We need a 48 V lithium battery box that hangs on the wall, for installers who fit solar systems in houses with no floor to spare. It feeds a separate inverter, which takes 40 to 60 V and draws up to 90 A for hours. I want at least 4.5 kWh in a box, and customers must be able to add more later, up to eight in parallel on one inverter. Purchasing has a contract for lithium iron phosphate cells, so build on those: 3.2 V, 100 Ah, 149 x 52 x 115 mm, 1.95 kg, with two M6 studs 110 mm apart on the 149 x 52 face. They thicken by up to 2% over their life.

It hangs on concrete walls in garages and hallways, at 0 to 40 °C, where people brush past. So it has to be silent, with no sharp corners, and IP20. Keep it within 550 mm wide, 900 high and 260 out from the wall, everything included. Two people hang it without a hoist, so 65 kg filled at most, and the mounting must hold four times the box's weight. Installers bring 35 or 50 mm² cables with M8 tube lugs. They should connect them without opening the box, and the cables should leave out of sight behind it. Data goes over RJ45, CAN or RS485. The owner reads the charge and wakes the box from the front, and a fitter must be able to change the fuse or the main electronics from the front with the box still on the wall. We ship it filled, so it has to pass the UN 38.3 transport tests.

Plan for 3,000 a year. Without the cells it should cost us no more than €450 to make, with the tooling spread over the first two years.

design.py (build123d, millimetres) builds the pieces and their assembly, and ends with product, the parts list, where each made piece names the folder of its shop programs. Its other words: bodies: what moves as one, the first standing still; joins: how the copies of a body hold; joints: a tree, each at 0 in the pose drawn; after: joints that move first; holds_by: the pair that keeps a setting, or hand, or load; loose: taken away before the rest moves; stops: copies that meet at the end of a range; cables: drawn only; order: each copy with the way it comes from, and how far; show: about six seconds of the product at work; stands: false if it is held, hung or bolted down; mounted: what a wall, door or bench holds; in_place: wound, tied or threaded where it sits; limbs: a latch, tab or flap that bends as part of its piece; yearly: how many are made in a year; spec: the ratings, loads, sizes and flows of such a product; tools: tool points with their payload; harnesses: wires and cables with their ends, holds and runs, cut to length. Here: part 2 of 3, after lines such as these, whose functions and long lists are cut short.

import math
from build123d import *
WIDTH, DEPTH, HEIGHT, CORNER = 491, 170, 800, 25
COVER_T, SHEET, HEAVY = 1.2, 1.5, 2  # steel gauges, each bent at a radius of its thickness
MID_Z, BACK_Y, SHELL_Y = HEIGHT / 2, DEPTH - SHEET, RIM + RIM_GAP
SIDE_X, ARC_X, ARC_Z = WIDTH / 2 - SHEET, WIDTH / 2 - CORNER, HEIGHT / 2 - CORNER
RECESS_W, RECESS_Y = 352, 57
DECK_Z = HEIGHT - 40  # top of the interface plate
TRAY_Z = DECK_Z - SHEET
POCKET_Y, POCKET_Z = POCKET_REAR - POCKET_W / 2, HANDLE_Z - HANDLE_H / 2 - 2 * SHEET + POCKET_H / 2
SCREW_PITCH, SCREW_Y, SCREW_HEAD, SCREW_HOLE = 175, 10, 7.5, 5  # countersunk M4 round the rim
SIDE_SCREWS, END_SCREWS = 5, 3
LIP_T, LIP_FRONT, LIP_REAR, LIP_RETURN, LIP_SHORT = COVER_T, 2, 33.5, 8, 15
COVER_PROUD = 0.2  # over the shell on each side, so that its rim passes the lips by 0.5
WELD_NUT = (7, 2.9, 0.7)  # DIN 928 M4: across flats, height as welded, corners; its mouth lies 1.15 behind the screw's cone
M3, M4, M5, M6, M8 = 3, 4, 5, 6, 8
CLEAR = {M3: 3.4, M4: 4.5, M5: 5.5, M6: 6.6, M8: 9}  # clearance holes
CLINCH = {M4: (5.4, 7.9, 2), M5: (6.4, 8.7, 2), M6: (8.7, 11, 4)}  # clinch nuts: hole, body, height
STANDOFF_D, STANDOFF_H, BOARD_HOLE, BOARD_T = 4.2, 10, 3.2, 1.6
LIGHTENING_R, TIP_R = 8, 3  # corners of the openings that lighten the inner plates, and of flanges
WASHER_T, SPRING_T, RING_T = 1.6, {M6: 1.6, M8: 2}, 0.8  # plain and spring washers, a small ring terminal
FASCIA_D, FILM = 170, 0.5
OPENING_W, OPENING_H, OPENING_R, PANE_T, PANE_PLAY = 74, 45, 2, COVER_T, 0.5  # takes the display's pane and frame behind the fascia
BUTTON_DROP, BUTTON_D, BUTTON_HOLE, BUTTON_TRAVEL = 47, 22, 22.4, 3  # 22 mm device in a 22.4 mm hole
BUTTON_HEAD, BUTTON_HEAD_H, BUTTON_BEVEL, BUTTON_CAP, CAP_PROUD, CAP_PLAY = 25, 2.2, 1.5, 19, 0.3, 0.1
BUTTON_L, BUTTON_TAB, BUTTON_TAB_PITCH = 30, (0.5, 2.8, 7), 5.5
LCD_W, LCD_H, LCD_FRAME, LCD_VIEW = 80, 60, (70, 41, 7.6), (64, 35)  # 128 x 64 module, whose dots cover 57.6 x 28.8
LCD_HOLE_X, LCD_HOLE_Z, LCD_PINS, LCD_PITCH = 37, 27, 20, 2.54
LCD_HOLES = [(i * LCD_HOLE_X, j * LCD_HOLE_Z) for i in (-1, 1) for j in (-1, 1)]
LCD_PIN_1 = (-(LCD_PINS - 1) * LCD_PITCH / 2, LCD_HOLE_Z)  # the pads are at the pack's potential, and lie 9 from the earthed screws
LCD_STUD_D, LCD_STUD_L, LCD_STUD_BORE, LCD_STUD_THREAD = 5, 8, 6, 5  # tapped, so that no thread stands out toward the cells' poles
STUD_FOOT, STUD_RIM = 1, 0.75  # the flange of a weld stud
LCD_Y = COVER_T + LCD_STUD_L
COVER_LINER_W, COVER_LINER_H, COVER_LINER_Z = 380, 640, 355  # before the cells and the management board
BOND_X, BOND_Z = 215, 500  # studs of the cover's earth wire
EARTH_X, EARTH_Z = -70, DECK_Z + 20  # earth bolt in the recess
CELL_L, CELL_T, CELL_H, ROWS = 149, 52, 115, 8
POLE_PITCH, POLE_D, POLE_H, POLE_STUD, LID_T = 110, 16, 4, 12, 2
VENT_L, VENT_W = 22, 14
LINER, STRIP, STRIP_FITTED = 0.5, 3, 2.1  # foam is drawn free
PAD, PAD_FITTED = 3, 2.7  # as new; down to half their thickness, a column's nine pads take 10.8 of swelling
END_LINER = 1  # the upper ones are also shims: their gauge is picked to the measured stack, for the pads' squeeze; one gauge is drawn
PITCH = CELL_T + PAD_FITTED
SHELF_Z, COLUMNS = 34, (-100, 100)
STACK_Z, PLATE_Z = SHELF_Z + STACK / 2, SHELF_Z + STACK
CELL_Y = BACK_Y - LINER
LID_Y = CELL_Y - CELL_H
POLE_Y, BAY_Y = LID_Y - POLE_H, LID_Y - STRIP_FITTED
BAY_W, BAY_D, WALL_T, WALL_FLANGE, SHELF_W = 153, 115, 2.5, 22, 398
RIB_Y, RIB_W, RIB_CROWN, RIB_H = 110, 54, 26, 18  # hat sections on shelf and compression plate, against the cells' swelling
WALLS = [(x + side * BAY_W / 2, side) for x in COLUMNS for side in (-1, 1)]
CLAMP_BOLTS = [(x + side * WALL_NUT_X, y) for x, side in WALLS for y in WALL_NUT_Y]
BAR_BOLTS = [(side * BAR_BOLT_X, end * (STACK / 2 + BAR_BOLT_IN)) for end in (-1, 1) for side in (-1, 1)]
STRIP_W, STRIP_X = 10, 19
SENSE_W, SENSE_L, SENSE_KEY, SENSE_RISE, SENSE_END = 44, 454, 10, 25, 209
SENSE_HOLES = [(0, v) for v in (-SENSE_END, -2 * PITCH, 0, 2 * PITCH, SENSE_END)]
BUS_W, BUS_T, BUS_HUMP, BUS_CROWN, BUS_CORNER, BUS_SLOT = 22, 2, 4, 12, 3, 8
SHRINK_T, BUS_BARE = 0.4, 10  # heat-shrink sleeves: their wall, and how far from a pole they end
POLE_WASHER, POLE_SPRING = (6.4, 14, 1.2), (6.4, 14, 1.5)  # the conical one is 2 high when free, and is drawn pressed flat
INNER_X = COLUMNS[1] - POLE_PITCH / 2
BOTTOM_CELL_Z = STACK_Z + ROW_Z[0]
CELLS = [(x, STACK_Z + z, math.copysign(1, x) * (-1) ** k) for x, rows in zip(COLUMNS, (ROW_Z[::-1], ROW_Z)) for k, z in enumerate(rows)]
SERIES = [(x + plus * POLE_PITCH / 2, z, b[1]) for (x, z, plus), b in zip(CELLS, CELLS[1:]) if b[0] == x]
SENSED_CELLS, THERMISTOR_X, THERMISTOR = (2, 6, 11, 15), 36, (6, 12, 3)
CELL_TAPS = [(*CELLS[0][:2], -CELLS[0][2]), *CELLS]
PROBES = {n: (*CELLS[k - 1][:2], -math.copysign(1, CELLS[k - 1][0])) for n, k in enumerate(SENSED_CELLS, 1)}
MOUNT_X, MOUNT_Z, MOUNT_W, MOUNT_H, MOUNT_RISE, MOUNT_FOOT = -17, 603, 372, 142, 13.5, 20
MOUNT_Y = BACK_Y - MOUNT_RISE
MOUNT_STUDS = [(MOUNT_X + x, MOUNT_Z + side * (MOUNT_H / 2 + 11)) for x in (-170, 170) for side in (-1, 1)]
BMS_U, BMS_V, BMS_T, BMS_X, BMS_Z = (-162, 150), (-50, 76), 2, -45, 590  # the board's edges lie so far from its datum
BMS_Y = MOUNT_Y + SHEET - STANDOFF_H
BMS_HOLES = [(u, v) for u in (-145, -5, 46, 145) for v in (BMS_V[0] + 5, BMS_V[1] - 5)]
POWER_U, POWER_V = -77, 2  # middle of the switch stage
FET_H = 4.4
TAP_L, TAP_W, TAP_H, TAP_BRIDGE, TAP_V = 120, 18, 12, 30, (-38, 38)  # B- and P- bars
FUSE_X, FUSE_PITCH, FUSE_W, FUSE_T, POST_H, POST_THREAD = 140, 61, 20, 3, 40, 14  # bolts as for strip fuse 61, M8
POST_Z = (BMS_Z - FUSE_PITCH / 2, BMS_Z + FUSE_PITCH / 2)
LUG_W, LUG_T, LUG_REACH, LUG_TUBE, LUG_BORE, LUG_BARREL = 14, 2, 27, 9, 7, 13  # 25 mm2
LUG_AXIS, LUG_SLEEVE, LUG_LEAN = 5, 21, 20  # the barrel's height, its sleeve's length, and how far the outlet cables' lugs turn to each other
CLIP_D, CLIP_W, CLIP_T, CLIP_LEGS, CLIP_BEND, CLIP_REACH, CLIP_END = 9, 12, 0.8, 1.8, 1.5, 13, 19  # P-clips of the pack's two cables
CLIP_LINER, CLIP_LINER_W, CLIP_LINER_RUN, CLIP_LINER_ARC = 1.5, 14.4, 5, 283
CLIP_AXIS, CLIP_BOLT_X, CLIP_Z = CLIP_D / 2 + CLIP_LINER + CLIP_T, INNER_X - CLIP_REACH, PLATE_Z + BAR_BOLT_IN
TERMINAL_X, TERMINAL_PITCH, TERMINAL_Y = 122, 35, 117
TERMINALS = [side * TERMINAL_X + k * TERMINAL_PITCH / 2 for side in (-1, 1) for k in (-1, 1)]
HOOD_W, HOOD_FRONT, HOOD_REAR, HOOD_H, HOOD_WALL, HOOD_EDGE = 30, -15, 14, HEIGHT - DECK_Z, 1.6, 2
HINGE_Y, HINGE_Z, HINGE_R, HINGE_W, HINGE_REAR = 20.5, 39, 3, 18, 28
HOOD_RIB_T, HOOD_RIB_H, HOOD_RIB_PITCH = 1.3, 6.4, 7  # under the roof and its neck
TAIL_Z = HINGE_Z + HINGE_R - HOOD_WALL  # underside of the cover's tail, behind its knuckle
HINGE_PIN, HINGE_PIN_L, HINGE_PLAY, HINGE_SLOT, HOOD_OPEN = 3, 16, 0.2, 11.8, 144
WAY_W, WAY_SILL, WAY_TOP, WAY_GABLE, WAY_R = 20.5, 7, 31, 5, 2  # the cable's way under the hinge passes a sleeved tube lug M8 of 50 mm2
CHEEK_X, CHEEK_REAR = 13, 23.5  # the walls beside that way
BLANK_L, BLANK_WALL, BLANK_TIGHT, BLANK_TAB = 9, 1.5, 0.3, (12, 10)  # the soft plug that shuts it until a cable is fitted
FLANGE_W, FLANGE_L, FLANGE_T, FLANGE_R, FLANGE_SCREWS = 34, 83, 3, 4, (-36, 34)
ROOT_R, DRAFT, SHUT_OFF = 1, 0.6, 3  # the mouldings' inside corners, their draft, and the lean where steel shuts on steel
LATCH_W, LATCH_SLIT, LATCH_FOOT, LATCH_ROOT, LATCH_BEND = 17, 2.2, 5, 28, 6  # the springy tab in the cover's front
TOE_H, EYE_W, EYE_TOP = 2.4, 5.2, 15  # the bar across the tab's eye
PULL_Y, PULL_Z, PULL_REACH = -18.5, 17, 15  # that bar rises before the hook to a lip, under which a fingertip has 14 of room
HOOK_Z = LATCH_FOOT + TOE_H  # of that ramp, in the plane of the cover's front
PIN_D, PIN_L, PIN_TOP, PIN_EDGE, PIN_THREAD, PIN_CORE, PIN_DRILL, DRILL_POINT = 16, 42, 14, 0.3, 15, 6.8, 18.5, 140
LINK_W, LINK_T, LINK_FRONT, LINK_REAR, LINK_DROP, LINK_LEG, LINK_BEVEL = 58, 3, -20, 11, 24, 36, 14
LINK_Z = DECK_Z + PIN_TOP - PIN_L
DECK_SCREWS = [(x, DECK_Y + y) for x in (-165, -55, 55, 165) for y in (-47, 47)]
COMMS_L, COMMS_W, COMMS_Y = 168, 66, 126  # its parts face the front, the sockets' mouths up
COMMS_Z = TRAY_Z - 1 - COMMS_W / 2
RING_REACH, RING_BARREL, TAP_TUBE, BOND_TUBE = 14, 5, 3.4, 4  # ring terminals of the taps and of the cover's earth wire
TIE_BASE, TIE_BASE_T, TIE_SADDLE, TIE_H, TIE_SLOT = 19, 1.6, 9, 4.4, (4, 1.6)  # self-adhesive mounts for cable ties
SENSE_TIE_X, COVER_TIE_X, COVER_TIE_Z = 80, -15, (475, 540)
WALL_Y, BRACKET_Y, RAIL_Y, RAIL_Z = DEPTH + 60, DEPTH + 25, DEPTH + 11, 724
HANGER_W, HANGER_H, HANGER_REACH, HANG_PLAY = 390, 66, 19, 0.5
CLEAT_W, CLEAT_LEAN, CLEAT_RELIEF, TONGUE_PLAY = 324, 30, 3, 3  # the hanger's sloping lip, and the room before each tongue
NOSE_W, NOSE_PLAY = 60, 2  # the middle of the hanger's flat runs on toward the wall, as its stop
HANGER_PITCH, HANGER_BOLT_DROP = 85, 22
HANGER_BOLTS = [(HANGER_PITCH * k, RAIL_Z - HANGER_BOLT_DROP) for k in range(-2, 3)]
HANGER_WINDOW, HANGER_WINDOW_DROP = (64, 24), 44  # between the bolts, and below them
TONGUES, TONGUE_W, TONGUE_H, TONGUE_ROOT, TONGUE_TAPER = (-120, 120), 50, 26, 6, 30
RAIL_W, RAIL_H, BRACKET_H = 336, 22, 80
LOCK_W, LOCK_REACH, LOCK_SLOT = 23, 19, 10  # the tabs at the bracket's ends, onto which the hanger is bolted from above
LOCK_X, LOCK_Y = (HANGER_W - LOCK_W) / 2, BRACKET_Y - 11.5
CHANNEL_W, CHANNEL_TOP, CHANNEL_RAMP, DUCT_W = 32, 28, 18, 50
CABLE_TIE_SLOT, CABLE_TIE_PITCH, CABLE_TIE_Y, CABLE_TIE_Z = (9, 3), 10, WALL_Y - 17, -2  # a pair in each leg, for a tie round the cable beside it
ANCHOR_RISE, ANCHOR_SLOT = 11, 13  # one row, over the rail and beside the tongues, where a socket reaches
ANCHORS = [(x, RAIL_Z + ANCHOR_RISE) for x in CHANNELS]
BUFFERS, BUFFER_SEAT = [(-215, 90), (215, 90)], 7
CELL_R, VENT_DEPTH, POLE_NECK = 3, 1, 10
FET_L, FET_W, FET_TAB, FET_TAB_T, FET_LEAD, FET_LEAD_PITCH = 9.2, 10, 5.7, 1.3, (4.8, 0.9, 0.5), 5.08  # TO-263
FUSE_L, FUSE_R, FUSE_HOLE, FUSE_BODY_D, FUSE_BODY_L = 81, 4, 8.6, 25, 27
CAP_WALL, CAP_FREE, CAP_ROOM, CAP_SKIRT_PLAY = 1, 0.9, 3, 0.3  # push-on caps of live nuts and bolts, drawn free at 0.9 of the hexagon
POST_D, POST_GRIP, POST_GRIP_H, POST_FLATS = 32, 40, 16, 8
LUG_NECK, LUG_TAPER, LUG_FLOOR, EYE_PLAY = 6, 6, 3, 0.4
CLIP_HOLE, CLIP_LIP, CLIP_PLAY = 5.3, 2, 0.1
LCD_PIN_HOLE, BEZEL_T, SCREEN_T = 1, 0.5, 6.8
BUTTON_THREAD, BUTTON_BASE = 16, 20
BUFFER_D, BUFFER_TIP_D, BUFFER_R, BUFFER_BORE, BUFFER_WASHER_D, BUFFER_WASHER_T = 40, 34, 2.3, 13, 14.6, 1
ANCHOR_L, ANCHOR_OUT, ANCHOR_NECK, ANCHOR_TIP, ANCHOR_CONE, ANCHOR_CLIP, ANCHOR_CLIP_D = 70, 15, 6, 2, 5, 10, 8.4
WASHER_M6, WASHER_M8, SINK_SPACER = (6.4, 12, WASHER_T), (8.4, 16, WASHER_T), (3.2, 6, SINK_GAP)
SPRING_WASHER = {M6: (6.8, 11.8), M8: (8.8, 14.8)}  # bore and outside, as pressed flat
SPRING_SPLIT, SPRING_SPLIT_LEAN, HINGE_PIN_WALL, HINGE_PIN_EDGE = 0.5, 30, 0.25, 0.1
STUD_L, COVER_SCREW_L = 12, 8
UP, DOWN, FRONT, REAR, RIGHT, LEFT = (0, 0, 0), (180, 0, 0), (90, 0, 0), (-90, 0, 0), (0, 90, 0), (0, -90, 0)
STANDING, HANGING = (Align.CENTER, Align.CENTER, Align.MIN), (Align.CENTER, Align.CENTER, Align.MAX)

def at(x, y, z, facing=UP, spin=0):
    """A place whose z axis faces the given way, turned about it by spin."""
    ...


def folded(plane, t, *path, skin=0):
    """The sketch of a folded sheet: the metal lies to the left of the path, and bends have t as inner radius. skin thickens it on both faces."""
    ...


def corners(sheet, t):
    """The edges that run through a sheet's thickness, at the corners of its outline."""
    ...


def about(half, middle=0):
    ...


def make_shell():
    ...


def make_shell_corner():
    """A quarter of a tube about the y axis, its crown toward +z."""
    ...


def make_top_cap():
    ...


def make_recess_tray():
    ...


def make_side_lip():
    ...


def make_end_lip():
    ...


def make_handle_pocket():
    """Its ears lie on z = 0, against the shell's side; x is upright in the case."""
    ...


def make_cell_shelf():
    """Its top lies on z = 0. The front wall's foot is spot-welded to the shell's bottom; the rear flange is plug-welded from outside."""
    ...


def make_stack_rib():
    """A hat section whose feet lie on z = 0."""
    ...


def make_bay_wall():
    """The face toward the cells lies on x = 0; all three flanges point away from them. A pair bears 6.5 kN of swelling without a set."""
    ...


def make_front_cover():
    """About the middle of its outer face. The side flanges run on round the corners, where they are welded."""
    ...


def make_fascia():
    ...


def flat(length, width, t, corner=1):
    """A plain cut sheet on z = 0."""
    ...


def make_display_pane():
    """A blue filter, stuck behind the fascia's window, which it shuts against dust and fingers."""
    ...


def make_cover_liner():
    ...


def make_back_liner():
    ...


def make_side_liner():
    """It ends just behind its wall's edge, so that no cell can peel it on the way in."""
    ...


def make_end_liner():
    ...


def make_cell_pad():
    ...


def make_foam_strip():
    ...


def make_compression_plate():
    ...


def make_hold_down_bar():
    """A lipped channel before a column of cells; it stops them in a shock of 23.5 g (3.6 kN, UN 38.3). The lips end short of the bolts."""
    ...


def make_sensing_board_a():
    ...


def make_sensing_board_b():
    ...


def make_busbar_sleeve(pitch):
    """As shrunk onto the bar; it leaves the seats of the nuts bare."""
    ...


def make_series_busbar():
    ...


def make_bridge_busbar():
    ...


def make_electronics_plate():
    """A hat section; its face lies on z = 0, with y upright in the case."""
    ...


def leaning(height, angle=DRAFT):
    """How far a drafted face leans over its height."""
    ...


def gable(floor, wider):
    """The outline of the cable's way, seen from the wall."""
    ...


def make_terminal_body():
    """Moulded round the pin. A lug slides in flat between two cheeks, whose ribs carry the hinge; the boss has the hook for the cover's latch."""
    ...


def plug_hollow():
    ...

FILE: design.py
def make_blanking_plug():
    """A soft cup that keeps fingers out of an unused cable way, and is pulled out by its tab. Its rim lies on z = 0, against the cheeks."""
    with BuildPart() as plug:
        with BuildSketch(Plane(at(0, 0, 0, (0, 180, 0)))):
            add(gable(WAY_SILL, BLANK_TIGHT))
        extrude(amount=BLANK_L, taper=DRAFT)
        add(plug_hollow(), mode=Mode.SUBTRACT)
        with BuildSketch():
            add(gable(WAY_SILL, BLANK_TIGHT))
            with Locations((0, WAY_SILL + WAY_R)):
                RectangleRounded(2 * (CHEEK_X - ROOT_R), WAY_TOP - WAY_GABLE - WAY_SILL - 2 * WAY_R, ROOT_R, align=(Align.CENTER, Align.MIN))
        extrude(amount=BLANK_WALL)
        with BuildSketch(Plane.XY.offset(BLANK_WALL)), Locations((0, (WAY_SILL + WAY_TOP) / 2)):
            SlotOverall(BLANK_TAB[0], BLANK_WALL, rotation=90)
        extrude(amount=BLANK_TAB[1], taper=DRAFT)
    return plug.part


def hood(wall):
    """The terminal cover's outer body, or with wall the room inside it; it runs on past the open rear."""
    lean = leaning(HOOD_H - wall - FLANGE_T)
    with BuildPart() as body:
        with BuildSketch(Plane.XY.offset(FLANGE_T)):
            with Locations((0, HOOD_FRONT + wall - lean)):
                Rectangle(HOOD_W - 2 * (wall - lean), 2 * HOOD_W, align=(Align.CENTER, Align.MIN))
        extrude(amount=HOOD_H - wall - FLANGE_T, taper=DRAFT)
        fillet(body.edges().filter_by(lambda e: e.center().Z > FLANGE_T + 1), ROOT_R if wall else HOOD_EDGE)
    return body.part


def hood_ribs():
    """From the terminal cover's front to its knuckle; they carry the neck when the open cover is pushed against its stop."""
    roof, front = HOOD_H - HOOD_WALL, HOOD_FRONT + HOOD_WALL / 2
    with BuildPart() as ribs:
        with BuildSketch(Plane(at(0, front, roof, REAR))) as section:
            with GridLocations(HOOD_RIB_PITCH, 0, 2, 1):
                Trapezoid(HOOD_RIB_T, HOOD_RIB_H, 90 - DRAFT, align=(Align.CENTER, Align.MIN))
            roots = section.vertices().group_by(Axis.Y)[0]
            Rectangle(HOOD_RIB_PITCH + HOOD_RIB_T + 2 * ROOT_R, HOOD_WALL / 4, align=(Align.CENTER, Align.MAX))
            fillet([section.vertices().sort_by_distance(root)[0] for root in roots], HOOD_WALL / 4)
        extrude(amount=HINGE_Y - front)
        with BuildSketch(Plane.YZ):
            Polygon((HOOD_REAR, roof - HOOD_RIB_H), (HINGE_Y, roof - HOOD_RIB_H), (HINGE_Y, HINGE_Z - HINGE_R + ROOT_R / 2), align=None)
        extrude(amount=HOOD_RIB_PITCH, both=True, mode=Mode.SUBTRACT)
    return ribs.part


def front_notch(width, top, reach=0):
    """A notch from the rim up into the terminal cover's front, so wide at its top; reach carries it on before the wall."""
    lean = leaning(top - FLANGE_T, SHUT_OFF)
    with BuildPart() as notch:
        with BuildSketch(Plane.XY.offset(FLANGE_T)):
            Rectangle(width + 2 * lean, leaning(HOOD_H - top) + lean + reach - HOOD_FRONT, align=(Align.CENTER, Align.MAX))
        extrude(amount=top - FLANGE_T, taper=SHUT_OFF)
        fillet(notch.edges().filter_by(Axis.Y).group_by(Axis.Z)[-1], ROOT_R)
    return notch.part


def make_terminal_cover():
    """Two slits free a latch in its front. It snaps over the body's hook under 5 N, and 6 to 13 N under its lip free it."""
    knuckle, tip = HINGE_SLOT / 2 - HINGE_PLAY, HOOD_FRONT - PULL_REACH
    knee = PULL_Y - leaning(PULL_Z - LATCH_FOOT, SHUT_OFF)
    with BuildPart() as cover:
        add(hood(0))
        with BuildSketch(Plane.YZ) as pull:
            Polygon((HOOD_FRONT, LATCH_FOOT), (HOOD_FRONT, HOOK_Z), (PULL_Y, HOOK_Z), (knee, PULL_Z + HOOD_WALL), (tip, PULL_Z + HOOD_WALL),
                    (tip, PULL_Z), (knee - HOOD_WALL, PULL_Z), (PULL_Y - HOOD_WALL, LATCH_FOOT), align=None)
            fillet(pull.vertices().filter_by_position(Axis.X, tip, HOOD_FRONT, inclusive=(False, False)), HOOD_WALL / 2)
        extrude(amount=LATCH_W / 2, both=True)
        fillet(cover.edges().filter_by(Axis.X).sort_by_distance((0, HOOD_FRONT, HOOK_Z))[0], ROOT_R / 2)
        add(hood(HOOD_WALL), mode=Mode.SUBTRACT)
        split(bisect_by=Plane(at(0, HOOD_REAR, HOOD_H, (90 - SHUT_OFF, 0, 0))))
        with GridLocations(LATCH_W + LATCH_SLIT, 0, 2, 1):
            add(front_notch(LATCH_SLIT, LATCH_ROOT, PULL_REACH), mode=Mode.SUBTRACT)
        add(front_notch(LATCH_W + LATCH_SLIT, LATCH_FOOT, PULL_REACH), mode=Mode.SUBTRACT)
        add(front_notch(EYE_W, EYE_TOP), mode=Mode.SUBTRACT)
        with BuildSketch(Plane.YZ) as hinge:
            with Locations((0, HOOD_H)):
                Rectangle(HINGE_Y, HOOD_WALL, align=(Align.MIN, Align.MAX))
            with Locations((HINGE_Y, HINGE_Z)):
                Circle(HINGE_R)
            with Locations((HINGE_Y, TAIL_Z)):
                Rectangle(HINGE_REAR - HINGE_Y, HOOD_WALL, align=Align.MIN)
            roots = [(HINGE_Y - HINGE_R, HOOD_H), (HINGE_Y - HINGE_R, HOOD_H - HOOD_WALL), (HINGE_Y + HINGE_R, TAIL_Z)]
            fillet([hinge.vertices().sort_by_distance(root)[0] for root in roots], ROOT_R / 2)
        extrude(amount=knuckle, both=True)
        fillet([cover.edges().sort_by_distance((x, HOOD_REAR, HOOD_H - HOOD_WALL / 2))[0] for x in about(knuckle)], ROOT_R)
        add(hood_ribs())
        with Locations(at(0, HINGE_Y, HINGE_Z, RIGHT)):
            Hole((HINGE_PIN + HINGE_PLAY) / 2)
    return cover.part


def make_terminal_link():
    """Joins a pair of pins from below, its top on z = 0; the front leg takes a lug M8."""
    with BuildPart() as link:
        extrude(folded(Plane.YZ, LINK_T, (LINK_REAR, 0), (LINK_FRONT, 0), (LINK_FRONT, -LINK_LEG)), LINK_W / 2, both=True)
        chamfer(link.edges().filter_by(Axis.Y).group_by(Axis.Z)[0], LINK_BEVEL)
        fillet(link.edges().filter_by(Axis.Z).group_by(Axis.Y)[-1], BUS_CORNER)
        with GridLocations(TERMINAL_PITCH, 0, 2, 1):
            Hole(CLEAR[M8] / 2)
        with Locations(at(0, LINK_FRONT, -LINK_DROP, FRONT)):
            Hole(CLEAR[M8] / 2)
    return link.part


# ======== Hanging. All three pieces have the rail's top edge on z = 0.


def make_hanger():
    """Pushed home, its nose meets the wall with the openings over the tongues; lowered up to 9 short of its seat, the lip's slope draws the case in."""
    knee, tip = RAIL_Y + 2 * HEAVY + HANG_PLAY, BRACKET_Y - HANG_PLAY
    drop = (tip - knee) / math.tan(math.radians(CLEAT_LEAN))
    slope = Plane(at(0, knee, HEAVY, (CLEAT_LEAN - 90, 0, 0)))
    with BuildPart() as hanger:
        extrude(folded(Plane.YZ, HEAVY, (DEPTH + HANGER_REACH, HEAVY), (DEPTH, HEAVY), (DEPTH, -HANGER_H)), HANGER_W / 2, both=True)
        fillet(corners(hanger, HEAVY), TIP_R)
        with Locations((0, RAIL_Y)):
            Box(CLEAT_W + 2 * CLEAT_RELIEF, HANGER_REACH, HEAVY, align=(Align.CENTER, Align.MIN, Align.MIN), mode=Mode.SUBTRACT)
        extrude(folded(Plane.YZ, HEAVY, (tip, HEAVY - drop), (knee, HEAVY), (RAIL_Y, HEAVY)), CLEAT_W / 2, both=True)
        with Locations((0, RAIL_Y)):
            Box(NOSE_W + 2 * CLEAT_RELIEF, HANGER_REACH, HANGER_H, align=(Align.CENTER, Align.MIN, Align.CENTER), mode=Mode.SUBTRACT)
        with BuildSketch() as nose:
            with Locations((0, RAIL_Y)):
                Rectangle(NOSE_W, WALL_Y - NOSE_PLAY - RAIL_Y, align=(Align.CENTER, Align.MIN))
            fillet(nose.vertices().group_by(Axis.Y)[-1], LIGHTENING_R)
        extrude(amount=HEAVY)
        # The tongues' openings run from the flat through the lip's bend; the locking bolts' slots are open to the rear
        with BuildSketch():
            with Locations(*[(x, RAIL_Y - TONGUE_PLAY) for x in TONGUES]):
                Rectangle(TONGUE_W + 2 * HANG_PLAY, TONGUE_PLAY + HEAVY + HANG_PLAY, align=(Align.CENTER, Align.MIN))
            with Locations(*[(x, DEPTH + HANGER_REACH) for x in about(LOCK_X)]):
                SlotOverall(2 * LOCK_SLOT, CLEAR[M6], rotation=90)
        extrude(amount=HEAVY, mode=Mode.SUBTRACT)
        with BuildSketch(slope), Locations(*[(x, 0) for x in TONGUES]):
            Rectangle(TONGUE_W + 2 * HANG_PLAY, 2 * (CLEAT_RELIEF + HANG_PLAY))
        extrude(amount=-2 * HEAVY, mode=Mode.SUBTRACT)
        with Locations(*[at(x, DEPTH, z - RAIL_Z, REAR) for x, z in HANGER_BOLTS]):
            Hole(CLEAR[M6] / 2)
        with BuildSketch(Plane.XZ.offset(-DEPTH)), Locations((0, -HANGER_WINDOW_DROP)):
            with GridLocations(HANGER_PITCH, 0, len(HANGER_BOLTS) - 1, 1):
                RectangleRounded(*HANGER_WINDOW, LIGHTENING_R)
        extrude(amount=-HEAVY, mode=Mode.SUBTRACT)
    return hanger.part


def make_wall_bracket():
    """Its tapered tongues are the first to meet the hanger, and centre a case that is lowered up to 12 aside."""
    rail, neck = RAIL_Y + HEAVY, -RAIL_H - 3 * HEAVY
    with BuildPart() as bracket:
        extrude(folded(Plane.YZ, HEAVY, (BRACKET_Y, -BRACKET_H), (BRACKET_Y, 0), (BRACKET_Y - LOCK_REACH, 0)), HANGER_W / 2, both=True)
        with Locations((0, BRACKET_Y, neck)):
            Box(HANGER_W - 2 * LOCK_W, 2 * LOCK_REACH, -neck, align=STANDING, mode=Mode.SUBTRACT)
        fillet(corners(bracket, HEAVY).filter_by(lambda e: not math.isclose(e.center().Z, neck)), TIP_R)
        extrude(folded(Plane.YZ, HEAVY, (BRACKET_Y, neck), (BRACKET_Y, -RAIL_H), (rail, -RAIL_H), (rail, 0)), RAIL_W / 2, both=True)
        with BuildSketch(Plane.XZ.offset(-rail)) as tongues:
            with Locations(*[(x, TONGUE_ROOT) for x in TONGUES]):
                Rectangle(TONGUE_W, TONGUE_ROOT, align=(Align.CENTER, Align.MAX))
                Trapezoid(TONGUE_W, TONGUE_H - TONGUE_ROOT, 90 - TONGUE_TAPER, align=(Align.CENTER, Align.MIN))
            fillet(tongues.vertices().group_by(Axis.Y)[-1], TIP_R)
        extrude(amount=HEAVY)
        with Locations(*[(x, LOCK_Y) for x in about(LOCK_X)]):
            Hole(CLINCH[M5][0] / 2)
    return bracket.part


def make_wall_channel():
    """Its back is anchored to the wall, and its legs carry the bracket; their sloping tops lead the hanger's lip past."""
    half = CHANNEL_W / 2
    with BuildPart() as channel:
        path = [(half, BRACKET_Y), (half, WALL_Y), (-half, WALL_Y), (-half, BRACKET_Y)]
        extrude(folded(Plane.XY.offset(-BRACKET_H), HEAVY, *path), BRACKET_H + CHANNEL_TOP, dir=(0, 0, 1))
        with BuildSketch(Plane.YZ):
            with Locations((BRACKET_Y, CHANNEL_TOP)):
                Polygon((0, 0), (0, -CHANNEL_RAMP), (leaning(CHANNEL_RAMP, CLEAT_LEAN), 0), align=None)
            with Locations((CABLE_TIE_Y, CABLE_TIE_Z)), GridLocations(CABLE_TIE_PITCH, 0, 2, 1):
                SlotOverall(*CABLE_TIE_SLOT, rotation=90)
        extrude(amount=half, both=True, mode=Mode.SUBTRACT)
        with BuildSketch(Plane.XZ.offset(-WALL_Y)), Locations((0, ANCHOR_RISE)):
            SlotOverall(ANCHOR_SLOT, CLEAR[M8])
        extrude(amount=HEAVY, mode=Mode.SUBTRACT)
    return channel.part


# ======== Bought units


def make_cell():
    with BuildPart() as cell:
        with BuildSketch():
            RectangleRounded(CELL_L, CELL_T, CELL_R)
        extrude(amount=CELL_H)
        with BuildSketch(Plane.XY.offset(CELL_H)):
            SlotOverall(VENT_L, VENT_W)
        extrude(amount=-VENT_DEPTH, mode=Mode.SUBTRACT)
        with Locations((0, 0, CELL_H + POLE_H)), GridLocations(POLE_PITCH, 0, 2, 1):
            add(make_cell_pole(), mode=Mode.SUBTRACT)
    return cell.part


def make_cell_pole():
    """Riveted through the cell's lid; its contact face lies on z = 0."""
    with BuildPart() as pole:
        with Locations((0, 0, 0), (0, 0, -POLE_H - LID_T)):
            Cylinder(POLE_D / 2, POLE_H, align=HANGING)
        Box(POLE_NECK, POLE_NECK, POLE_H + LID_T, align=HANGING)
        add(make_stud(M6, POLE_STUD))
    return pole.part


def make_thermistor():
    return flat(*THERMISTOR, 2)


def make_mosfet():
    """TO-263, its tab toward +x."""
    with BuildPart() as fet:
        Box(FET_L, FET_W, FET_H, align=STANDING)
        Box(FET_TAB, FET_W, FET_TAB_T, align=(Align.MIN, Align.CENTER, Align.MIN))
        with Locations((-FET_L / 2, 0)), GridLocations(0, FET_LEAD_PITCH, 1, 2):
            Box(*FET_LEAD, align=(Align.MAX, Align.CENTER, Align.MIN))
    return fet.part


def make_fuse():
    with BuildPart() as fuse:
        with BuildSketch():
            RectangleRounded(FUSE_W, FUSE_L, FUSE_R)
        extrude(amount=FUSE_T)
        with Locations(at(0, 0, FUSE_T / 2, FRONT)):
            Cylinder(FUSE_BODY_D / 2, FUSE_BODY_L)
        with GridLocations(0, FUSE_PITCH, 1, 2):
            Hole(FUSE_HOLE / 2)
    return fuse.part


def make_insulator():
    with BuildPart() as post:
        Cylinder(POST_D / 2, POST_H, align=STANDING)
        with BuildSketch(Plane.XY.offset(POST_H / 2)):
            RegularPolygon(POST_GRIP / 2, POST_FLATS)
        extrude(amount=POST_GRIP_H / 2, both=True)
        with Locations((0, 0, 0), (0, 0, POST_H)):
            Hole(M8 / 2, POST_THREAD)
    return post.part


def make_lug(stud):
    """A tube lug; its palm lies on z = 0 and the cable leaves along +x."""
    neck = LUG_REACH - LUG_BARREL
    with BuildPart() as lug:
        with BuildSketch():
            Polygon((0, 0), (neck, 0), (neck, LUG_NECK / 2), (neck - LUG_TAPER, LUG_W / 2), (0, LUG_W / 2), align=None)
            mirror(about=Plane.XZ)
            Circle(LUG_W / 2)
        extrude(amount=LUG_T)
        with Locations(at(LUG_REACH, 0, LUG_AXIS, RIGHT)):
            Cylinder(LUG_TUBE / 2, LUG_BARREL + LUG_FLOOR, align=HANGING)
            Hole(LUG_BORE / 2, LUG_BARREL)
        Hole((stud + EYE_PLAY) / 2)
    return lug.part


def make_lug_sleeve():
    """As shrunk over the whole barrel, up to the palm."""
    with BuildPart() as sleeve:
        add(make_sleeve(LUG_TUBE, LUG_TUBE + 2 * SHRINK_T, LUG_SLEEVE))
        with Locations((LUG_AXIS - LUG_T, 0)):
            Box(LUG_TUBE, LUG_W, LUG_FLOOR, align=(Align.MIN, Align.CENTER, Align.MIN), mode=Mode.SUBTRACT)
    return sleeve.part


def make_clip_band():
    """Its lower leg lies on z = 0, with the screw toward +x; the cable runs along y."""
    loop, bend, leg = CLIP_AXIS - CLIP_T / 2, CLIP_BEND + CLIP_T / 2, CLIP_LEGS - CLIP_T / 2
    fall = math.degrees(math.asin((CLIP_AXIS - leg - bend) / (loop + bend)))
    knee = (loop + bend) * math.cos(math.radians(fall))
    with BuildPart() as band:
        with BuildLine(Plane.XZ) as path:
            Line((CLIP_END, CLIP_T / 2), (0, CLIP_T / 2))
            CenterArc((0, CLIP_AXIS), loop, -90, -270 - fall)
            CenterArc((knee, leg + bend), bend, 180 - fall, 90 + fall)
            Line((knee, leg), (CLIP_END, leg))
        with BuildSketch(Plane((CLIP_END, 0, CLIP_T / 2), x_dir=(0, 1, 0), z_dir=(-1, 0, 0))):
            Rectangle(CLIP_W, CLIP_T)
        sweep(path=path.line)
        with Locations((CLIP_REACH, 0)):
            Hole(CLIP_HOLE / 2)
        fillet(band.edges().filter_by(Axis.Z).group_by(Axis.X)[-1], 0.4 * CLIP_W)
    return band.part


def make_clip_liner():
    """A rubber channel that grips the band's edges."""
    with BuildPart() as liner:
        with BuildSketch(Plane.YZ) as channel:
            with Locations((0, CLIP_LINER / 2)):
                Rectangle(CLIP_LINER_W, CLIP_LINER + 2 * CLIP_T)
            with Locations((0, CLIP_T / 2)):
                Rectangle(CLIP_W + CLIP_PLAY, CLIP_T + CLIP_PLAY, mode=Mode.SUBTRACT)
            Rectangle(CLIP_W - 2 * CLIP_LIP, 2 * CLIP_T, mode=Mode.SUBTRACT)
        extrude(amount=CLIP_LINER_RUN)
        revolve(channel.sketch, Axis((0, 0, CLIP_AXIS), (0, 1, 0)), CLIP_LINER_ARC)
        split(bisect_by=Plane.XY)
    return liner.part


def make_ring(stud, tube):
    """A crimp ring terminal; it lies on z = 0 and the lead leaves along +x."""
    with BuildPart() as ring:
        with BuildSketch():
            Circle(stud)
            Rectangle(RING_REACH - RING_BARREL / 2, tube, align=(Align.MIN, Align.CENTER))
        extrude(amount=RING_T)
        with Locations(at(RING_REACH, 0, tube / 2 + 0.1, RIGHT)):
            Cylinder(tube / 2, RING_BARREL, align=HANGING)
            Hole(tube / 2 - RING_T, RING_BARREL)
        Hole((stud + EYE_PLAY) / 2)
    return ring.part


def make_lcd_board():
    with BuildPart() as board:
        Box(LCD_W, LCD_H, BOARD_T, align=HANGING)
        with Locations(*LCD_HOLES):
            Hole(CLEAR[M3] / 2)
        with Locations(LCD_PIN_1), GridLocations(LCD_PITCH, 0, LCD_PINS, 1, align=Align.MIN):
            Hole(LCD_PIN_HOLE / 2)
    return board.part


def make_lcd_bezel():
    w, h, t = LCD_FRAME
    with BuildPart() as bezel:
        Box(w, h, t, align=STANDING)
        Box(w - 2 * BEZEL_T, h - 2 * BEZEL_T, t - BEZEL_T, align=STANDING, mode=Mode.SUBTRACT)
        Box(*LCD_VIEW, t, align=STANDING, mode=Mode.SUBTRACT)
    return bezel.part


def make_lcd_screen():
    w, h, _ = LCD_FRAME
    with BuildPart() as screen:
        Box(w - 2 * BEZEL_T, h - 2 * BEZEL_T, SCREEN_T, align=STANDING)
    return screen.part


def make_button_body():
    with BuildPart() as body:
        Cylinder(BUTTON_HEAD / 2, BUTTON_HEAD_H, align=STANDING)
        chamfer(body.edges().sort_by(Axis.Z)[-1], BUTTON_BEVEL)
        Cylinder(BUTTON_D / 2, BUTTON_THREAD, align=HANGING)
        Cylinder(BUTTON_BASE / 2, BUTTON_L, align=HANGING)
        with Locations((0, 0, -BUTTON_L)), GridLocations(BUTTON_TAB_PITCH, 0, 3, 1):
            Box(*BUTTON_TAB, align=HANGING)  # solder tabs
        with Locations((0, 0, BUTTON_HEAD_H)):
            Hole(BUTTON_CAP / 2 + CAP_PLAY, BUTTON_HEAD_H + BUTTON_TRAVEL)
    return body.part


def make_button_cap():
    with BuildPart() as cap:
        Cylinder(BUTTON_CAP / 2, BUTTON_HEAD_H + CAP_PROUD, align=STANDING)
        fillet(cap.edges().sort_by(Axis.Z)[-1], CAP_PROUD)
    return cap.part


def make_tie_mount():
    with BuildPart() as mount:
        add(flat(TIE_BASE, TIE_BASE, TIE_BASE_T, 2))
        add(flat(TIE_SADDLE, TIE_SADDLE, TIE_H))
        with Locations(at(0, 0, TIE_BASE_T), at(0, 0, TIE_BASE_T, UP, 90)):
            Box(TIE_BASE, *TIE_SLOT, align=STANDING, mode=Mode.SUBTRACT)
    return mount.part


def make_cap(d, head, washer, stack):
    """A soft cap. It grips a nut or bolt head that stands on z = 0, and its skirt covers the stack of washers below."""
    skirt, top = washer / 2 + CAP_SKIRT_PLAY, head + CAP_ROOM
    with BuildPart() as cap:
        Cone(skirt + CAP_WALL, skirt, top + CAP_WALL, align=STANDING)
        fillet(cap.edges().sort_by(Axis.Z)[-1], CAP_WALL)
        add(make_sleeve(2 * skirt, 2 * (skirt + CAP_WALL), stack), rotation=DOWN)
        with BuildSketch():
            RegularPolygon(CAP_FREE * HEX[d][0] / 2, 6, major_radius=False)
        extrude(amount=top, mode=Mode.SUBTRACT)
    return cap.part


def make_wall_buffer():
    with BuildPart() as buffer:
        Cone(BUFFER_TIP_D / 2, BUFFER_D / 2, WALL_Y - DEPTH, align=HANGING)
        fillet(buffer.edges().sort_by(Axis.Z)[0], BUFFER_R)
        Hole((M6 + EYE_PLAY) / 2)
        with Locations((0, 0, -BUFFER_SEAT)):
            Cylinder(BUFFER_BORE / 2, WALL_Y - DEPTH, align=HANGING, mode=Mode.SUBTRACT)
        add(make_buffer_washer(), mode=Mode.SUBTRACT)  # moulded in
    return buffer.part


def make_buffer_washer():
    with BuildPart() as washer:
        with Locations((0, 0, -BUFFER_SEAT)):
            Cylinder(BUFFER_WASHER_D / 2, BUFFER_WASHER_T, align=STANDING)
        Hole((M6 + EYE_PLAY) / 2)
    return washer.part


def make_anchor():
    """A wedge anchor M8 x 70; the wall's face is z = 0."""
    shank = ANCHOR_L - ANCHOR_TIP - ANCHOR_CONE
    with BuildPart() as anchor:
        with Locations((0, 0, ANCHOR_OUT - shank)):
            add(make_stud(M8, shank))
            Cylinder(ANCHOR_CLIP_D / 2, ANCHOR_CLIP, align=STANDING)
            Cone(M8 / 2, ANCHOR_NECK / 2, ANCHOR_CONE, align=HANGING)
        with Locations((0, 0, ANCHOR_OUT - ANCHOR_L)):
            Cylinder(M8 / 2, ANCHOR_TIP, align=STANDING)
    return anchor.part


# ======== Standard parts

HEX = {M5: (8, 4.7), M6: (10, 5.2), M8: (13, 6.8), BUTTON_D: (25, 3)}  # across flats, a nut's height
HEX_HEAD = {M6: 4, M8: 5.3}  # ISO 4017
FLANGED = {M5: (11.8, 5.4), M6: (14.2, 6.6), M8: (17.9, 8.1)}  # flange, a bolt's head
PAN = {M3: (5.6, 2.4), M4: (8, 3.1), M6: (12, 4.6)}  # head diameter and height
DOMED = {M6: (10.5, 3.3, 0.5, 4)}  # ISO 7380: head diameter, height and rim, key


def cross_recess(d, top):
    with BuildPart() as recess:
        for turn in (0, 90):
            Box(d, 0.22 * d, 0.5 * d, rotation=(0, 0, turn), align=HANGING)
        Cone(0.15 * d, 0.5 * d, 0.5 * d, align=HANGING, mode=Mode.INTERSECT)
    return Pos(0, 0, top) * recess.part


def hexagon(d, height):
    flats = HEX[d][0]
    with BuildPart() as head:
        with BuildSketch():
            RegularPolygon(flats / 2, 6, major_radius=False)
        extrude(amount=height)
        Cone(0.475 * flats + 1.7 * height, 0.475 * flats, height, align=STANDING, mode=Mode.INTERSECT)
    return head.part


def flanged_hexagon(d, height):
    with BuildPart() as head:
        Cylinder(FLANGED[d][0] / 2, 0.3 * d, align=STANDING)
        chamfer(head.edges().sort_by(Axis.Z)[-1], 0.12 * d)
        add(hexagon(d, height))
    return head.part


def make_stud(d, length):
    with BuildPart() as stud:
        Cylinder(d / 2, length, align=STANDING)
        chamfer(stud.edges().sort_by(Axis.Z)[-1], min(0.12 * d, 0.6))
    return stud.part


def make_weld_stud(d, length):
    with BuildPart() as stud:
        add(make_stud(d, length))
        Cylinder(d / 2 + STUD_RIM, STUD_FOOT, align=STANDING)
    return stud.part


def make_lcd_stud():
    with BuildPart() as stud:
        Cylinder(LCD_STUD_D / 2, LCD_STUD_L, align=STANDING)
        Cylinder(LCD_STUD_D / 2 + STUD_RIM, STUD_FOOT, align=STANDING)
        with Locations((0, 0, LCD_STUD_L)):
            Hole(M3 / 2, LCD_STUD_BORE)
    return stud.part


def make_pan_screw(d, length):
    across, height = PAN[d]
    with BuildPart() as screw:
        Cylinder(across / 2, height, align=STANDING)
        fillet(screw.edges().sort_by(Axis.Z)[-1], 0.55 * height)
        add(make_stud(d, length), rotation=DOWN)
        add(cross_recess(d, height), mode=Mode.SUBTRACT)
    return screw.part


def make_button_screw(d, length):
    across, height, rim, key = DOMED[d]
    with BuildPart() as screw:
        with BuildSketch(Plane.XZ):
            with BuildLine():
                Polyline((key / 2, height), (0, height), (0, 0), (across / 2, 0), (across / 2, rim))
                RadiusArc((key / 2, height), (across / 2, rim), d)
            make_face()
        revolve(axis=Axis.Z)
        add(make_stud(d, length), rotation=DOWN)
        with BuildSketch(Plane.XY.offset(height)):
            RegularPolygon(key / 2, 6, major_radius=False)
        extrude(amount=-key / 2, mode=Mode.SUBTRACT)
    return screw.part


def make_cover_screw():
    with BuildPart() as screw:
        Cone(M4 / 2, SCREW_HEAD / 2, (SCREW_HEAD - M4) / 2, align=HANGING)
        add(make_stud(M4, COVER_SCREW_L), rotation=DOWN)
        add(cross_recess(M4, 0), mode=Mode.SUBTRACT)
    return screw.part


def make_hex_bolt(d, length):
    with BuildPart() as bolt:
        add(hexagon(d, HEX_HEAD[d]))
        add(make_stud(d, length), rotation=DOWN)
    return bolt.part


def make_flange_bolt(d, length):
    with BuildPart() as bolt:
        add(flanged_hexagon(d, FLANGED[d][1]))
        add(make_stud(d, length), rotation=DOWN)
    return bolt.part


def make_nut(d):
    with BuildPart() as nut:
        add(hexagon(d, HEX[d][1]))
        Hole(d / 2)
    return nut.part


def make_flange_nut(d):
    with BuildPart() as nut:
        add(flanged_hexagon(d, d))
        Hole(d / 2)
    return nut.part


def make_clinch_nut(d):
    shank, across, height = CLINCH[d]
    with BuildPart() as nut:
        Cylinder(across / 2, height, align=STANDING)
        Cylinder(shank / 2, 0.9, align=HANGING)
        Hole(d / 2)
    return nut.part


def make_weld_nut():
    flats, height, corner = WELD_NUT
    with BuildPart() as nut:
        Box(flats, flats, height, align=STANDING)
        chamfer(nut.edges().filter_by(Axis.Z), corner)
        Hole(M4 / 2)
    return nut.part


def make_sleeve(bore, outside, length):
    """A washer, spacer or standoff."""
    with BuildPart() as sleeve:
        Cylinder(outside / 2, length, align=STANDING)
        Hole(bore / 2)
    return sleeve.part

def make_spring_washer(d):
    (bore, outside), t = SPRING_WASHER[d], SPRING_T[d]
    with BuildPart() as washer:
        add(make_sleeve(bore, outside, t))
        with Locations(at(outside / 2, 0, t / 2, (SPRING_SPLIT_LEAN, 0, 0))):
            Box(outside, SPRING_SPLIT, 4 * t, mode=Mode.SUBTRACT)
    return washer.part


def make_hinge_pin():
    with BuildPart() as pin:
        Cylinder(HINGE_PIN / 2, HINGE_PIN_L, align=HANGING)
        chamfer(pin.edges().filter_by(GeomType.CIRCLE), HINGE_PIN_EDGE)
        Hole(HINGE_PIN / 2 - HINGE_PIN_WALL)
        Box(HINGE_PIN_WALL, HINGE_PIN, HINGE_PIN_L, align=(Align.CENTER, Align.MAX, Align.MAX), mode=Mode.SUBTRACT)
    return pin.part


# ======== Seats: where pieces and their fastenings lie, z pointing out of the face


def on(places, spots):
    """The seats at these spots of each place."""
    return [place * Pos(*spot) for place in places for spot in spots]


def over(seats, height, facing=UP):
    """The same seats, further out along their axes."""
    return [seat * at(0, 0, height, facing) for seat in seats]


def row(count):
    return [((k - (count - 1) / 2) * SCREW_PITCH, SCREW_Y) for k in range(count)]


def placed(piece, seats):
    return [seat * piece for seat in seats]


SIDE_LIPS = [at(-SIDE_X, 0, MID_Z, LEFT), at(SIDE_X, 0, MID_Z, RIGHT)]
END_LIPS = [at(0, 0, SHEET, (0, 180, 0)), at(0, 0, HEIGHT - SHEET)]
COVER_SEATS = over(on(SIDE_LIPS, row(SIDE_SCREWS)) + on(END_LIPS, row(END_SCREWS)), SHEET + COVER_PROUD)
CORNERS = [at(i * ARC_X, DEPTH, MID_Z + j * ARC_Z, (0, 45 - 90 * k, 0)) for k, (i, j) in enumerate(((1, 1), (-1, 1), (-1, -1), (1, -1)))]
BACK = at(0, BACK_Y, 0, FRONT)
LCD = at(0, LCD_Y, MID_Z, FRONT)
LCD_SEATS = [at(x, COVER_T, MID_Z + z, REAR) for x, z in LCD_HOLES]
BUTTON = at(0, -FILM, MID_Z - BUTTON_DROP, FRONT)
LINER_Y = CELL_Y - CELL_H / 2
BARS = [at(x, BAY_Y, STACK_Z, FRONT) for x in COLUMNS]
BAR_SEATS = on(BARS, BAR_BOLTS[:2]) + on(BARS, BAR_BOLTS[2:])
CLAMP_SEATS = on([at(0, 0, PLATE_Z)], CLAMP_BOLTS)
PLUS_POLES = [at(x + plus * POLE_PITCH / 2, POLE_Y, z, FRONT) for x, z, plus in CELLS]
MINUS_POLES = [at(x - plus * POLE_PITCH / 2, POLE_Y, z, FRONT) for x, z, plus in CELLS]
TAPPED_POLES, PLAIN_POLES = MINUS_POLES[:1] + PLUS_POLES, MINUS_POLES[1:]
TAP_RINGS = [pole * at(0, 0, BUS_T, UP, 90 + 90 * side) for pole, (*_, side) in zip(TAPPED_POLES, CELL_TAPS)]
# Each pole's joint: bar or lug, tap ring, a plain washer on the copper, a conical washer and the nut
POLE_SEATS = over(TAPPED_POLES, BUS_T + RING_T) + over(PLAIN_POLES, BUS_T)
POLE_STACK = POLE_WASHER[2] + POLE_SPRING[2]
PROBE_SEATS = {n: at(x + side * THERMISTOR_X, LID_Y, z, FRONT) for n, (x, z, side) in PROBES.items()}
BMS = at(BMS_X, BMS_Y, BMS_Z, FRONT)
STAGE = BMS * Pos(POWER_U, POWER_V, BMS_T)
TAPS = on([BMS], [(POWER_U, v, BMS_T) for v in TAP_V])
POSTS = [at(FUSE_X, MOUNT_Y, z, FRONT) for z in POST_Z]
TERMINAL_SEATS = [at(x, TERMINAL_Y, DECK_Z) for x in TERMINALS]
PLUG_SEATS = [seat * at(0, CHEEK_REAR, 0, REAR, 180) for seat in TERMINAL_SEATS]
FLANGE_SEATS = on(TERMINAL_SEATS, [(0, y) for y in FLANGE_SCREWS])
DECK_SEATS = on([at(0, 0, DECK_Z)], DECK_SCREWS)
LINKS = [at(side * TERMINAL_X, TERMINAL_Y, LINK_Z) for side in (-1, 1)]
COMMS = at(0, COMMS_Y, COMMS_Z, FRONT)
LOCK_SEATS = [at(x, LOCK_Y, RAIL_Z + HEAVY) for x in about(LOCK_X)]
ANCHOR_SEATS = on([at(0, WALL_Y, 0, FRONT)], ANCHORS)
EARTH_SEAT = at(EARTH_X, RECESS_Y, EARTH_Z, REAR)
BOND_SEATS = [at(BOND_X, BACK_Y, BOND_Z, FRONT, -90), at(BOND_X, COVER_T + STUD_FOOT, BOND_Z, REAR, 90)]
# Lugs M6: pack minus, pack plus, B-, P-. Lugs M8: fuse in, fuse out, minus link, plus link.
SMALL_LUGS = [seat * Rot(0, 0, spin) for seat, spin in zip((MINUS_POLES[0], PLUS_POLES[-1], *over(TAPS, TAP_H)), (90, 90, 0, 180 - LUG_LEAN))]
LINK_TABS = [link * at(0, LINK_FRONT, -LINK_DROP, FRONT) for link in LINKS]
LARGE_LUGS = [seat * Rot(0, 0, spin) for seat, spin in zip(over(POSTS, POST_H + FUSE_T) + LINK_TABS, (180, LUG_LEAN, 180 + LUG_LEAN, -LUG_LEAN))]
LUGS = {f"Lug M{size}-{k}": (size, seat) for size, seats in ((6, SMALL_LUGS), (8, LARGE_LUGS)) for k, seat in enumerate(seats, 1)}
MAIN_CABLES = {"B-": ("Lug M6-1", "Lug M6-3"), "P-": ("Lug M6-4", "Lug M8-3"), "P+": ("Lug M8-4", "Lug M8-2"), "B+": ("Lug M6-2", "Lug M8-1")}
CABLE_ENDS = [lug for ends in MAIN_CABLES.values() for lug in ends]
SLEEVE_SEATS = [LUGS[lug][1] * at(LUG_REACH - LUG_BARREL - LUG_FLOOR, 0, LUG_AXIS, RIGHT) for lug in CABLE_ENDS]
CLIPS = [at(side * INNER_X, BAY_Y, CLIP_Z, FRONT, 90 + 90 * side) for side in (-1, 1)]
CLIP_SEATS = on(CLIPS, [(CLIP_REACH, 0)])
SERIES_SEATS, BRIDGE_SEAT = [at(x, POLE_Y, (z0 + z1) / 2, FRONT, 90) for x, z0, z1 in SERIES], at(0, POLE_Y, BOTTOM_CELL_Z, FRONT)
# M8 joints, each with a plain and a spring washer: terminals, links, insulators' feet, fuse, the links' lugs
M8_SEATS = (over(TERMINAL_SEATS, PIN_TOP) + over(TERMINAL_SEATS, PIN_TOP - PIN_L - LINK_T, DOWN)
            + over(POSTS, -SHEET, DOWN) + over(LARGE_LUGS, LUG_T))
M6_SEATS = over(SMALL_LUGS[2:], LUG_T)  # the lugs on the management board, with like washers
TIE_SEATS = ([at(x, RIB_Y, PLATE_Z + HEAVY + RIB_H) for x in about(SENSE_TIE_X)]
             + [at(COVER_TIE_X, COVER_T + FILM, z, REAR) for z in COVER_TIE_Z])

if __name__ == "__main__":
    terminal_body, terminal_cover, pole = make_terminal_body(), make_terminal_cover(), make_cell_pole()
    standoff, board_screw = make_sleeve(M3, STANDOFF_D, STANDOFF_H), make_pan_screw(M3, 6)
    screw_m4, stud_m5 = make_pan_screw(M4, 8), make_stud(M5, STUD_L)
    nut_m4, nut_m5, nut_m6 = (make_clinch_nut(d) for d in (M4, M5, M6))
    bolt_m5, bolt_m6, bolt_m8 = make_flange_bolt(M5, 10), make_flange_bolt(M6, 12), make_hex_bolt(M8, 16)
    lug_sleeve = make_lug_sleeve()
    long_bolt_m8, m8_stack = make_hex_bolt(M8, 20), WASHER_T + SPRING_T[M8]
    m8_heads = over(M8_SEATS, m8_stack)
    assembly = Compound(children=[
        Location() * make_shell(),  # Shell-1
        *placed(make_shell_corner(), CORNERS),  # Shell corner
        at(0, 0, HEIGHT - SHEET) * make_top_cap(),  # Top cap-1
        at(0, 0, TRAY_Z) * make_recess_tray(),  # Recess tray-1
        *placed(make_side_lip(), SIDE_LIPS),  # Side lip
        *placed(make_end_lip(), END_LIPS),  # End lip
        *placed(make_handle_pocket(), [at(-SIDE_X, POCKET_Y, POCKET_Z, LEFT), at(SIDE_X, POCKET_Y, POCKET_Z, RIGHT)]),  # Handle pocket
        at(0, 0, SHELF_Z) * make_cell_shelf(),  # Cell shelf-1
        *placed(make_stack_rib(), [at(0, RIB_Y, SHELF_Z - HEAVY, DOWN), at(0, RIB_Y, PLATE_Z + HEAVY)]),  # Stack rib
        *placed(make_bay_wall(), [at(x, 0, STACK_Z, (0, 90 - 90 * side, 0)) for x, side in WALLS]),  # Bay wall
        *placed(make_weld_nut(), over(COVER_SEATS, -SHEET - COVER_PROUD - LIP_T, DOWN)),  # Lip nut
        *placed(nut_m4, over(DECK_SEATS, -2 * SHEET, DOWN)),  # Tray nut
        *placed(nut_m5, over(CLAMP_SEATS, -WALL_T, DOWN)),  # Bay nut
        *placed(nut_m5, over(BAR_SEATS, -HEAVY, DOWN)),  # Bar nut
        *placed(nut_m6, on([BACK], HANGER_BOLTS + BUFFERS)),  # Back nut
        *placed(stud_m5, over(on([BACK], MOUNT_STUDS), -SHEET)),  # Plate stud
        BOND_SEATS[0] * Pos(0, 0, -SHEET) * stud_m5,  # Shell earth stud-1
        EARTH_SEAT * at(0, 0, -SHEET, DOWN) * nut_m6,  # Earth nut-1
        EARTH_SEAT * make_sleeve(*WASHER_M6),  # Earth washer-1
        EARTH_SEAT * Pos(0, 0, WASHER_T) * bolt_m6,  # Earth bolt-1

        at(0, 0, MID_Z) * make_front_cover(),  # Front cover-1
        at(0, 0, MID_Z, FRONT) * make_fascia(),  # Fascia-1
        at(0, PANE_T, MID_Z, FRONT) * make_display_pane(),  # Display pane-1
        at(0, COVER_T + FILM, COVER_LINER_Z, FRONT) * make_cover_liner(),  # Cover liner-1
        LCD * make_lcd_board(),  # LCD board-1
        LCD * make_lcd_bezel(),  # LCD bezel-1
        LCD * make_lcd_screen(),  # LCD screen-1
        *placed(make_lcd_stud(), LCD_SEATS),  # LCD stud
        *placed(board_screw, over(LCD_SEATS, LCD_STUD_L + BOARD_T)),  # LCD screw
        BUTTON * make_button_body(),  # Button body-1
        BUTTON * make_button_cap(),  # Button cap-1
        BUTTON * at(0, 0, -FILM - COVER_T, DOWN) * make_nut(BUTTON_D),  # Button nut-1
        BOND_SEATS[1] * Pos(0, 0, -STUD_FOOT) * make_weld_stud(M5, STUD_L),  # Cover earth stud-1
        *placed(make_ring(M5, BOND_TUBE), BOND_SEATS),  # Bond ring
        *placed(make_flange_nut(M5), over(BOND_SEATS, RING_T)),  # Bond nut
        *placed(make_cover_screw(), COVER_SEATS),  # Cover screw

        *placed(make_back_liner(), on([BACK], [(x, STACK_Z) for x in COLUMNS])),  # Back liner
        *placed(make_side_liner(), [at(x, BACK_Y - BAY_D / 2, STACK_Z, LEFT if side > 0 else RIGHT) for x, side in WALLS]),  # Side liner
        *placed(make_end_liner(), [at(x, LINER_Y, z) for z in (SHELF_Z, PLATE_Z - END_LINER) for x in COLUMNS]),  # End liner
        *placed(make_cell_pad(), [at(x, LINER_Y, STACK_Z + (k - ROWS / 2) * PITCH - PAD / 2) for k in range(ROWS + 1) for x in COLUMNS]),  # Cell pad
        *placed(make_cell(), [at(x, CELL_Y, z, FRONT) for x, z, _ in CELLS]),  # Cell
        *placed(pole, PLUS_POLES),  # Cell plus pole
        *placed(pole, MINUS_POLES),  # Cell minus pole
        at(0, 0, PLATE_Z) * make_compression_plate(),  # Compression plate-1
        *placed(bolt_m5, over(CLAMP_SEATS, HEAVY)),  # Compression bolt
        *placed(make_hold_down_bar(), BARS),  # Hold-down bar
        *placed(make_foam_strip(), on(BARS, [(-STRIP_X, 0, -STRIP), (STRIP_X, 0, -STRIP)])),  # Foam strip
        *placed(bolt_m5, over(BAR_SEATS, SHEET)),  # Bar bolt
        *placed(make_sleeve(M3, STANDOFF_D, SENSE_RISE), on(BARS, SENSE_HOLES)),  # Bar standoff
        BARS[0] * Pos(0, 0, SENSE_RISE) * make_sensing_board_a(),  # Sensing board A-1
        BARS[1] * Pos(0, 0, SENSE_RISE) * make_sensing_board_b(),  # Sensing board B-1
        *placed(board_screw, over(on(BARS, SENSE_HOLES), SENSE_RISE + BOARD_T)),  # Sensing screw
        *placed(make_thermistor(), PROBE_SEATS.values()),  # Thermistor
        *placed(make_series_busbar(), SERIES_SEATS),  # Series busbar
        *placed(make_busbar_sleeve(PITCH), SERIES_SEATS),  # Busbar sleeve
        BRIDGE_SEAT * make_bridge_busbar(),  # Bridge busbar-1
        BRIDGE_SEAT * make_busbar_sleeve(2 * INNER_X),  # Bridge sleeve-1
        *placed(make_ring(M6, TAP_TUBE), TAP_RINGS),  # Tap ring
        *placed(make_sleeve(*POLE_WASHER), POLE_SEATS),  # Pole washer
        *placed(make_sleeve(*POLE_SPRING), over(POLE_SEATS, POLE_WASHER[2])),  # Conical washer
        *placed(make_nut(M6), over(POLE_SEATS, POLE_STACK)),  # Pole nut
        *placed(make_cap(M6, HEX[M6][1], POLE_WASHER[1], POLE_STACK), over(POLE_SEATS, POLE_STACK)),  # Pole cap

        at(0, MOUNT_Y, MOUNT_Z, FRONT) * make_electronics_plate(),  # Electronics plate-1
        *placed(make_flange_nut(M5), over(on([BACK], MOUNT_STUDS), SHEET)),  # Plate nut
        *placed(standoff, over(on([BMS], BMS_HOLES), -STANDOFF_H)),  # BMS standoff
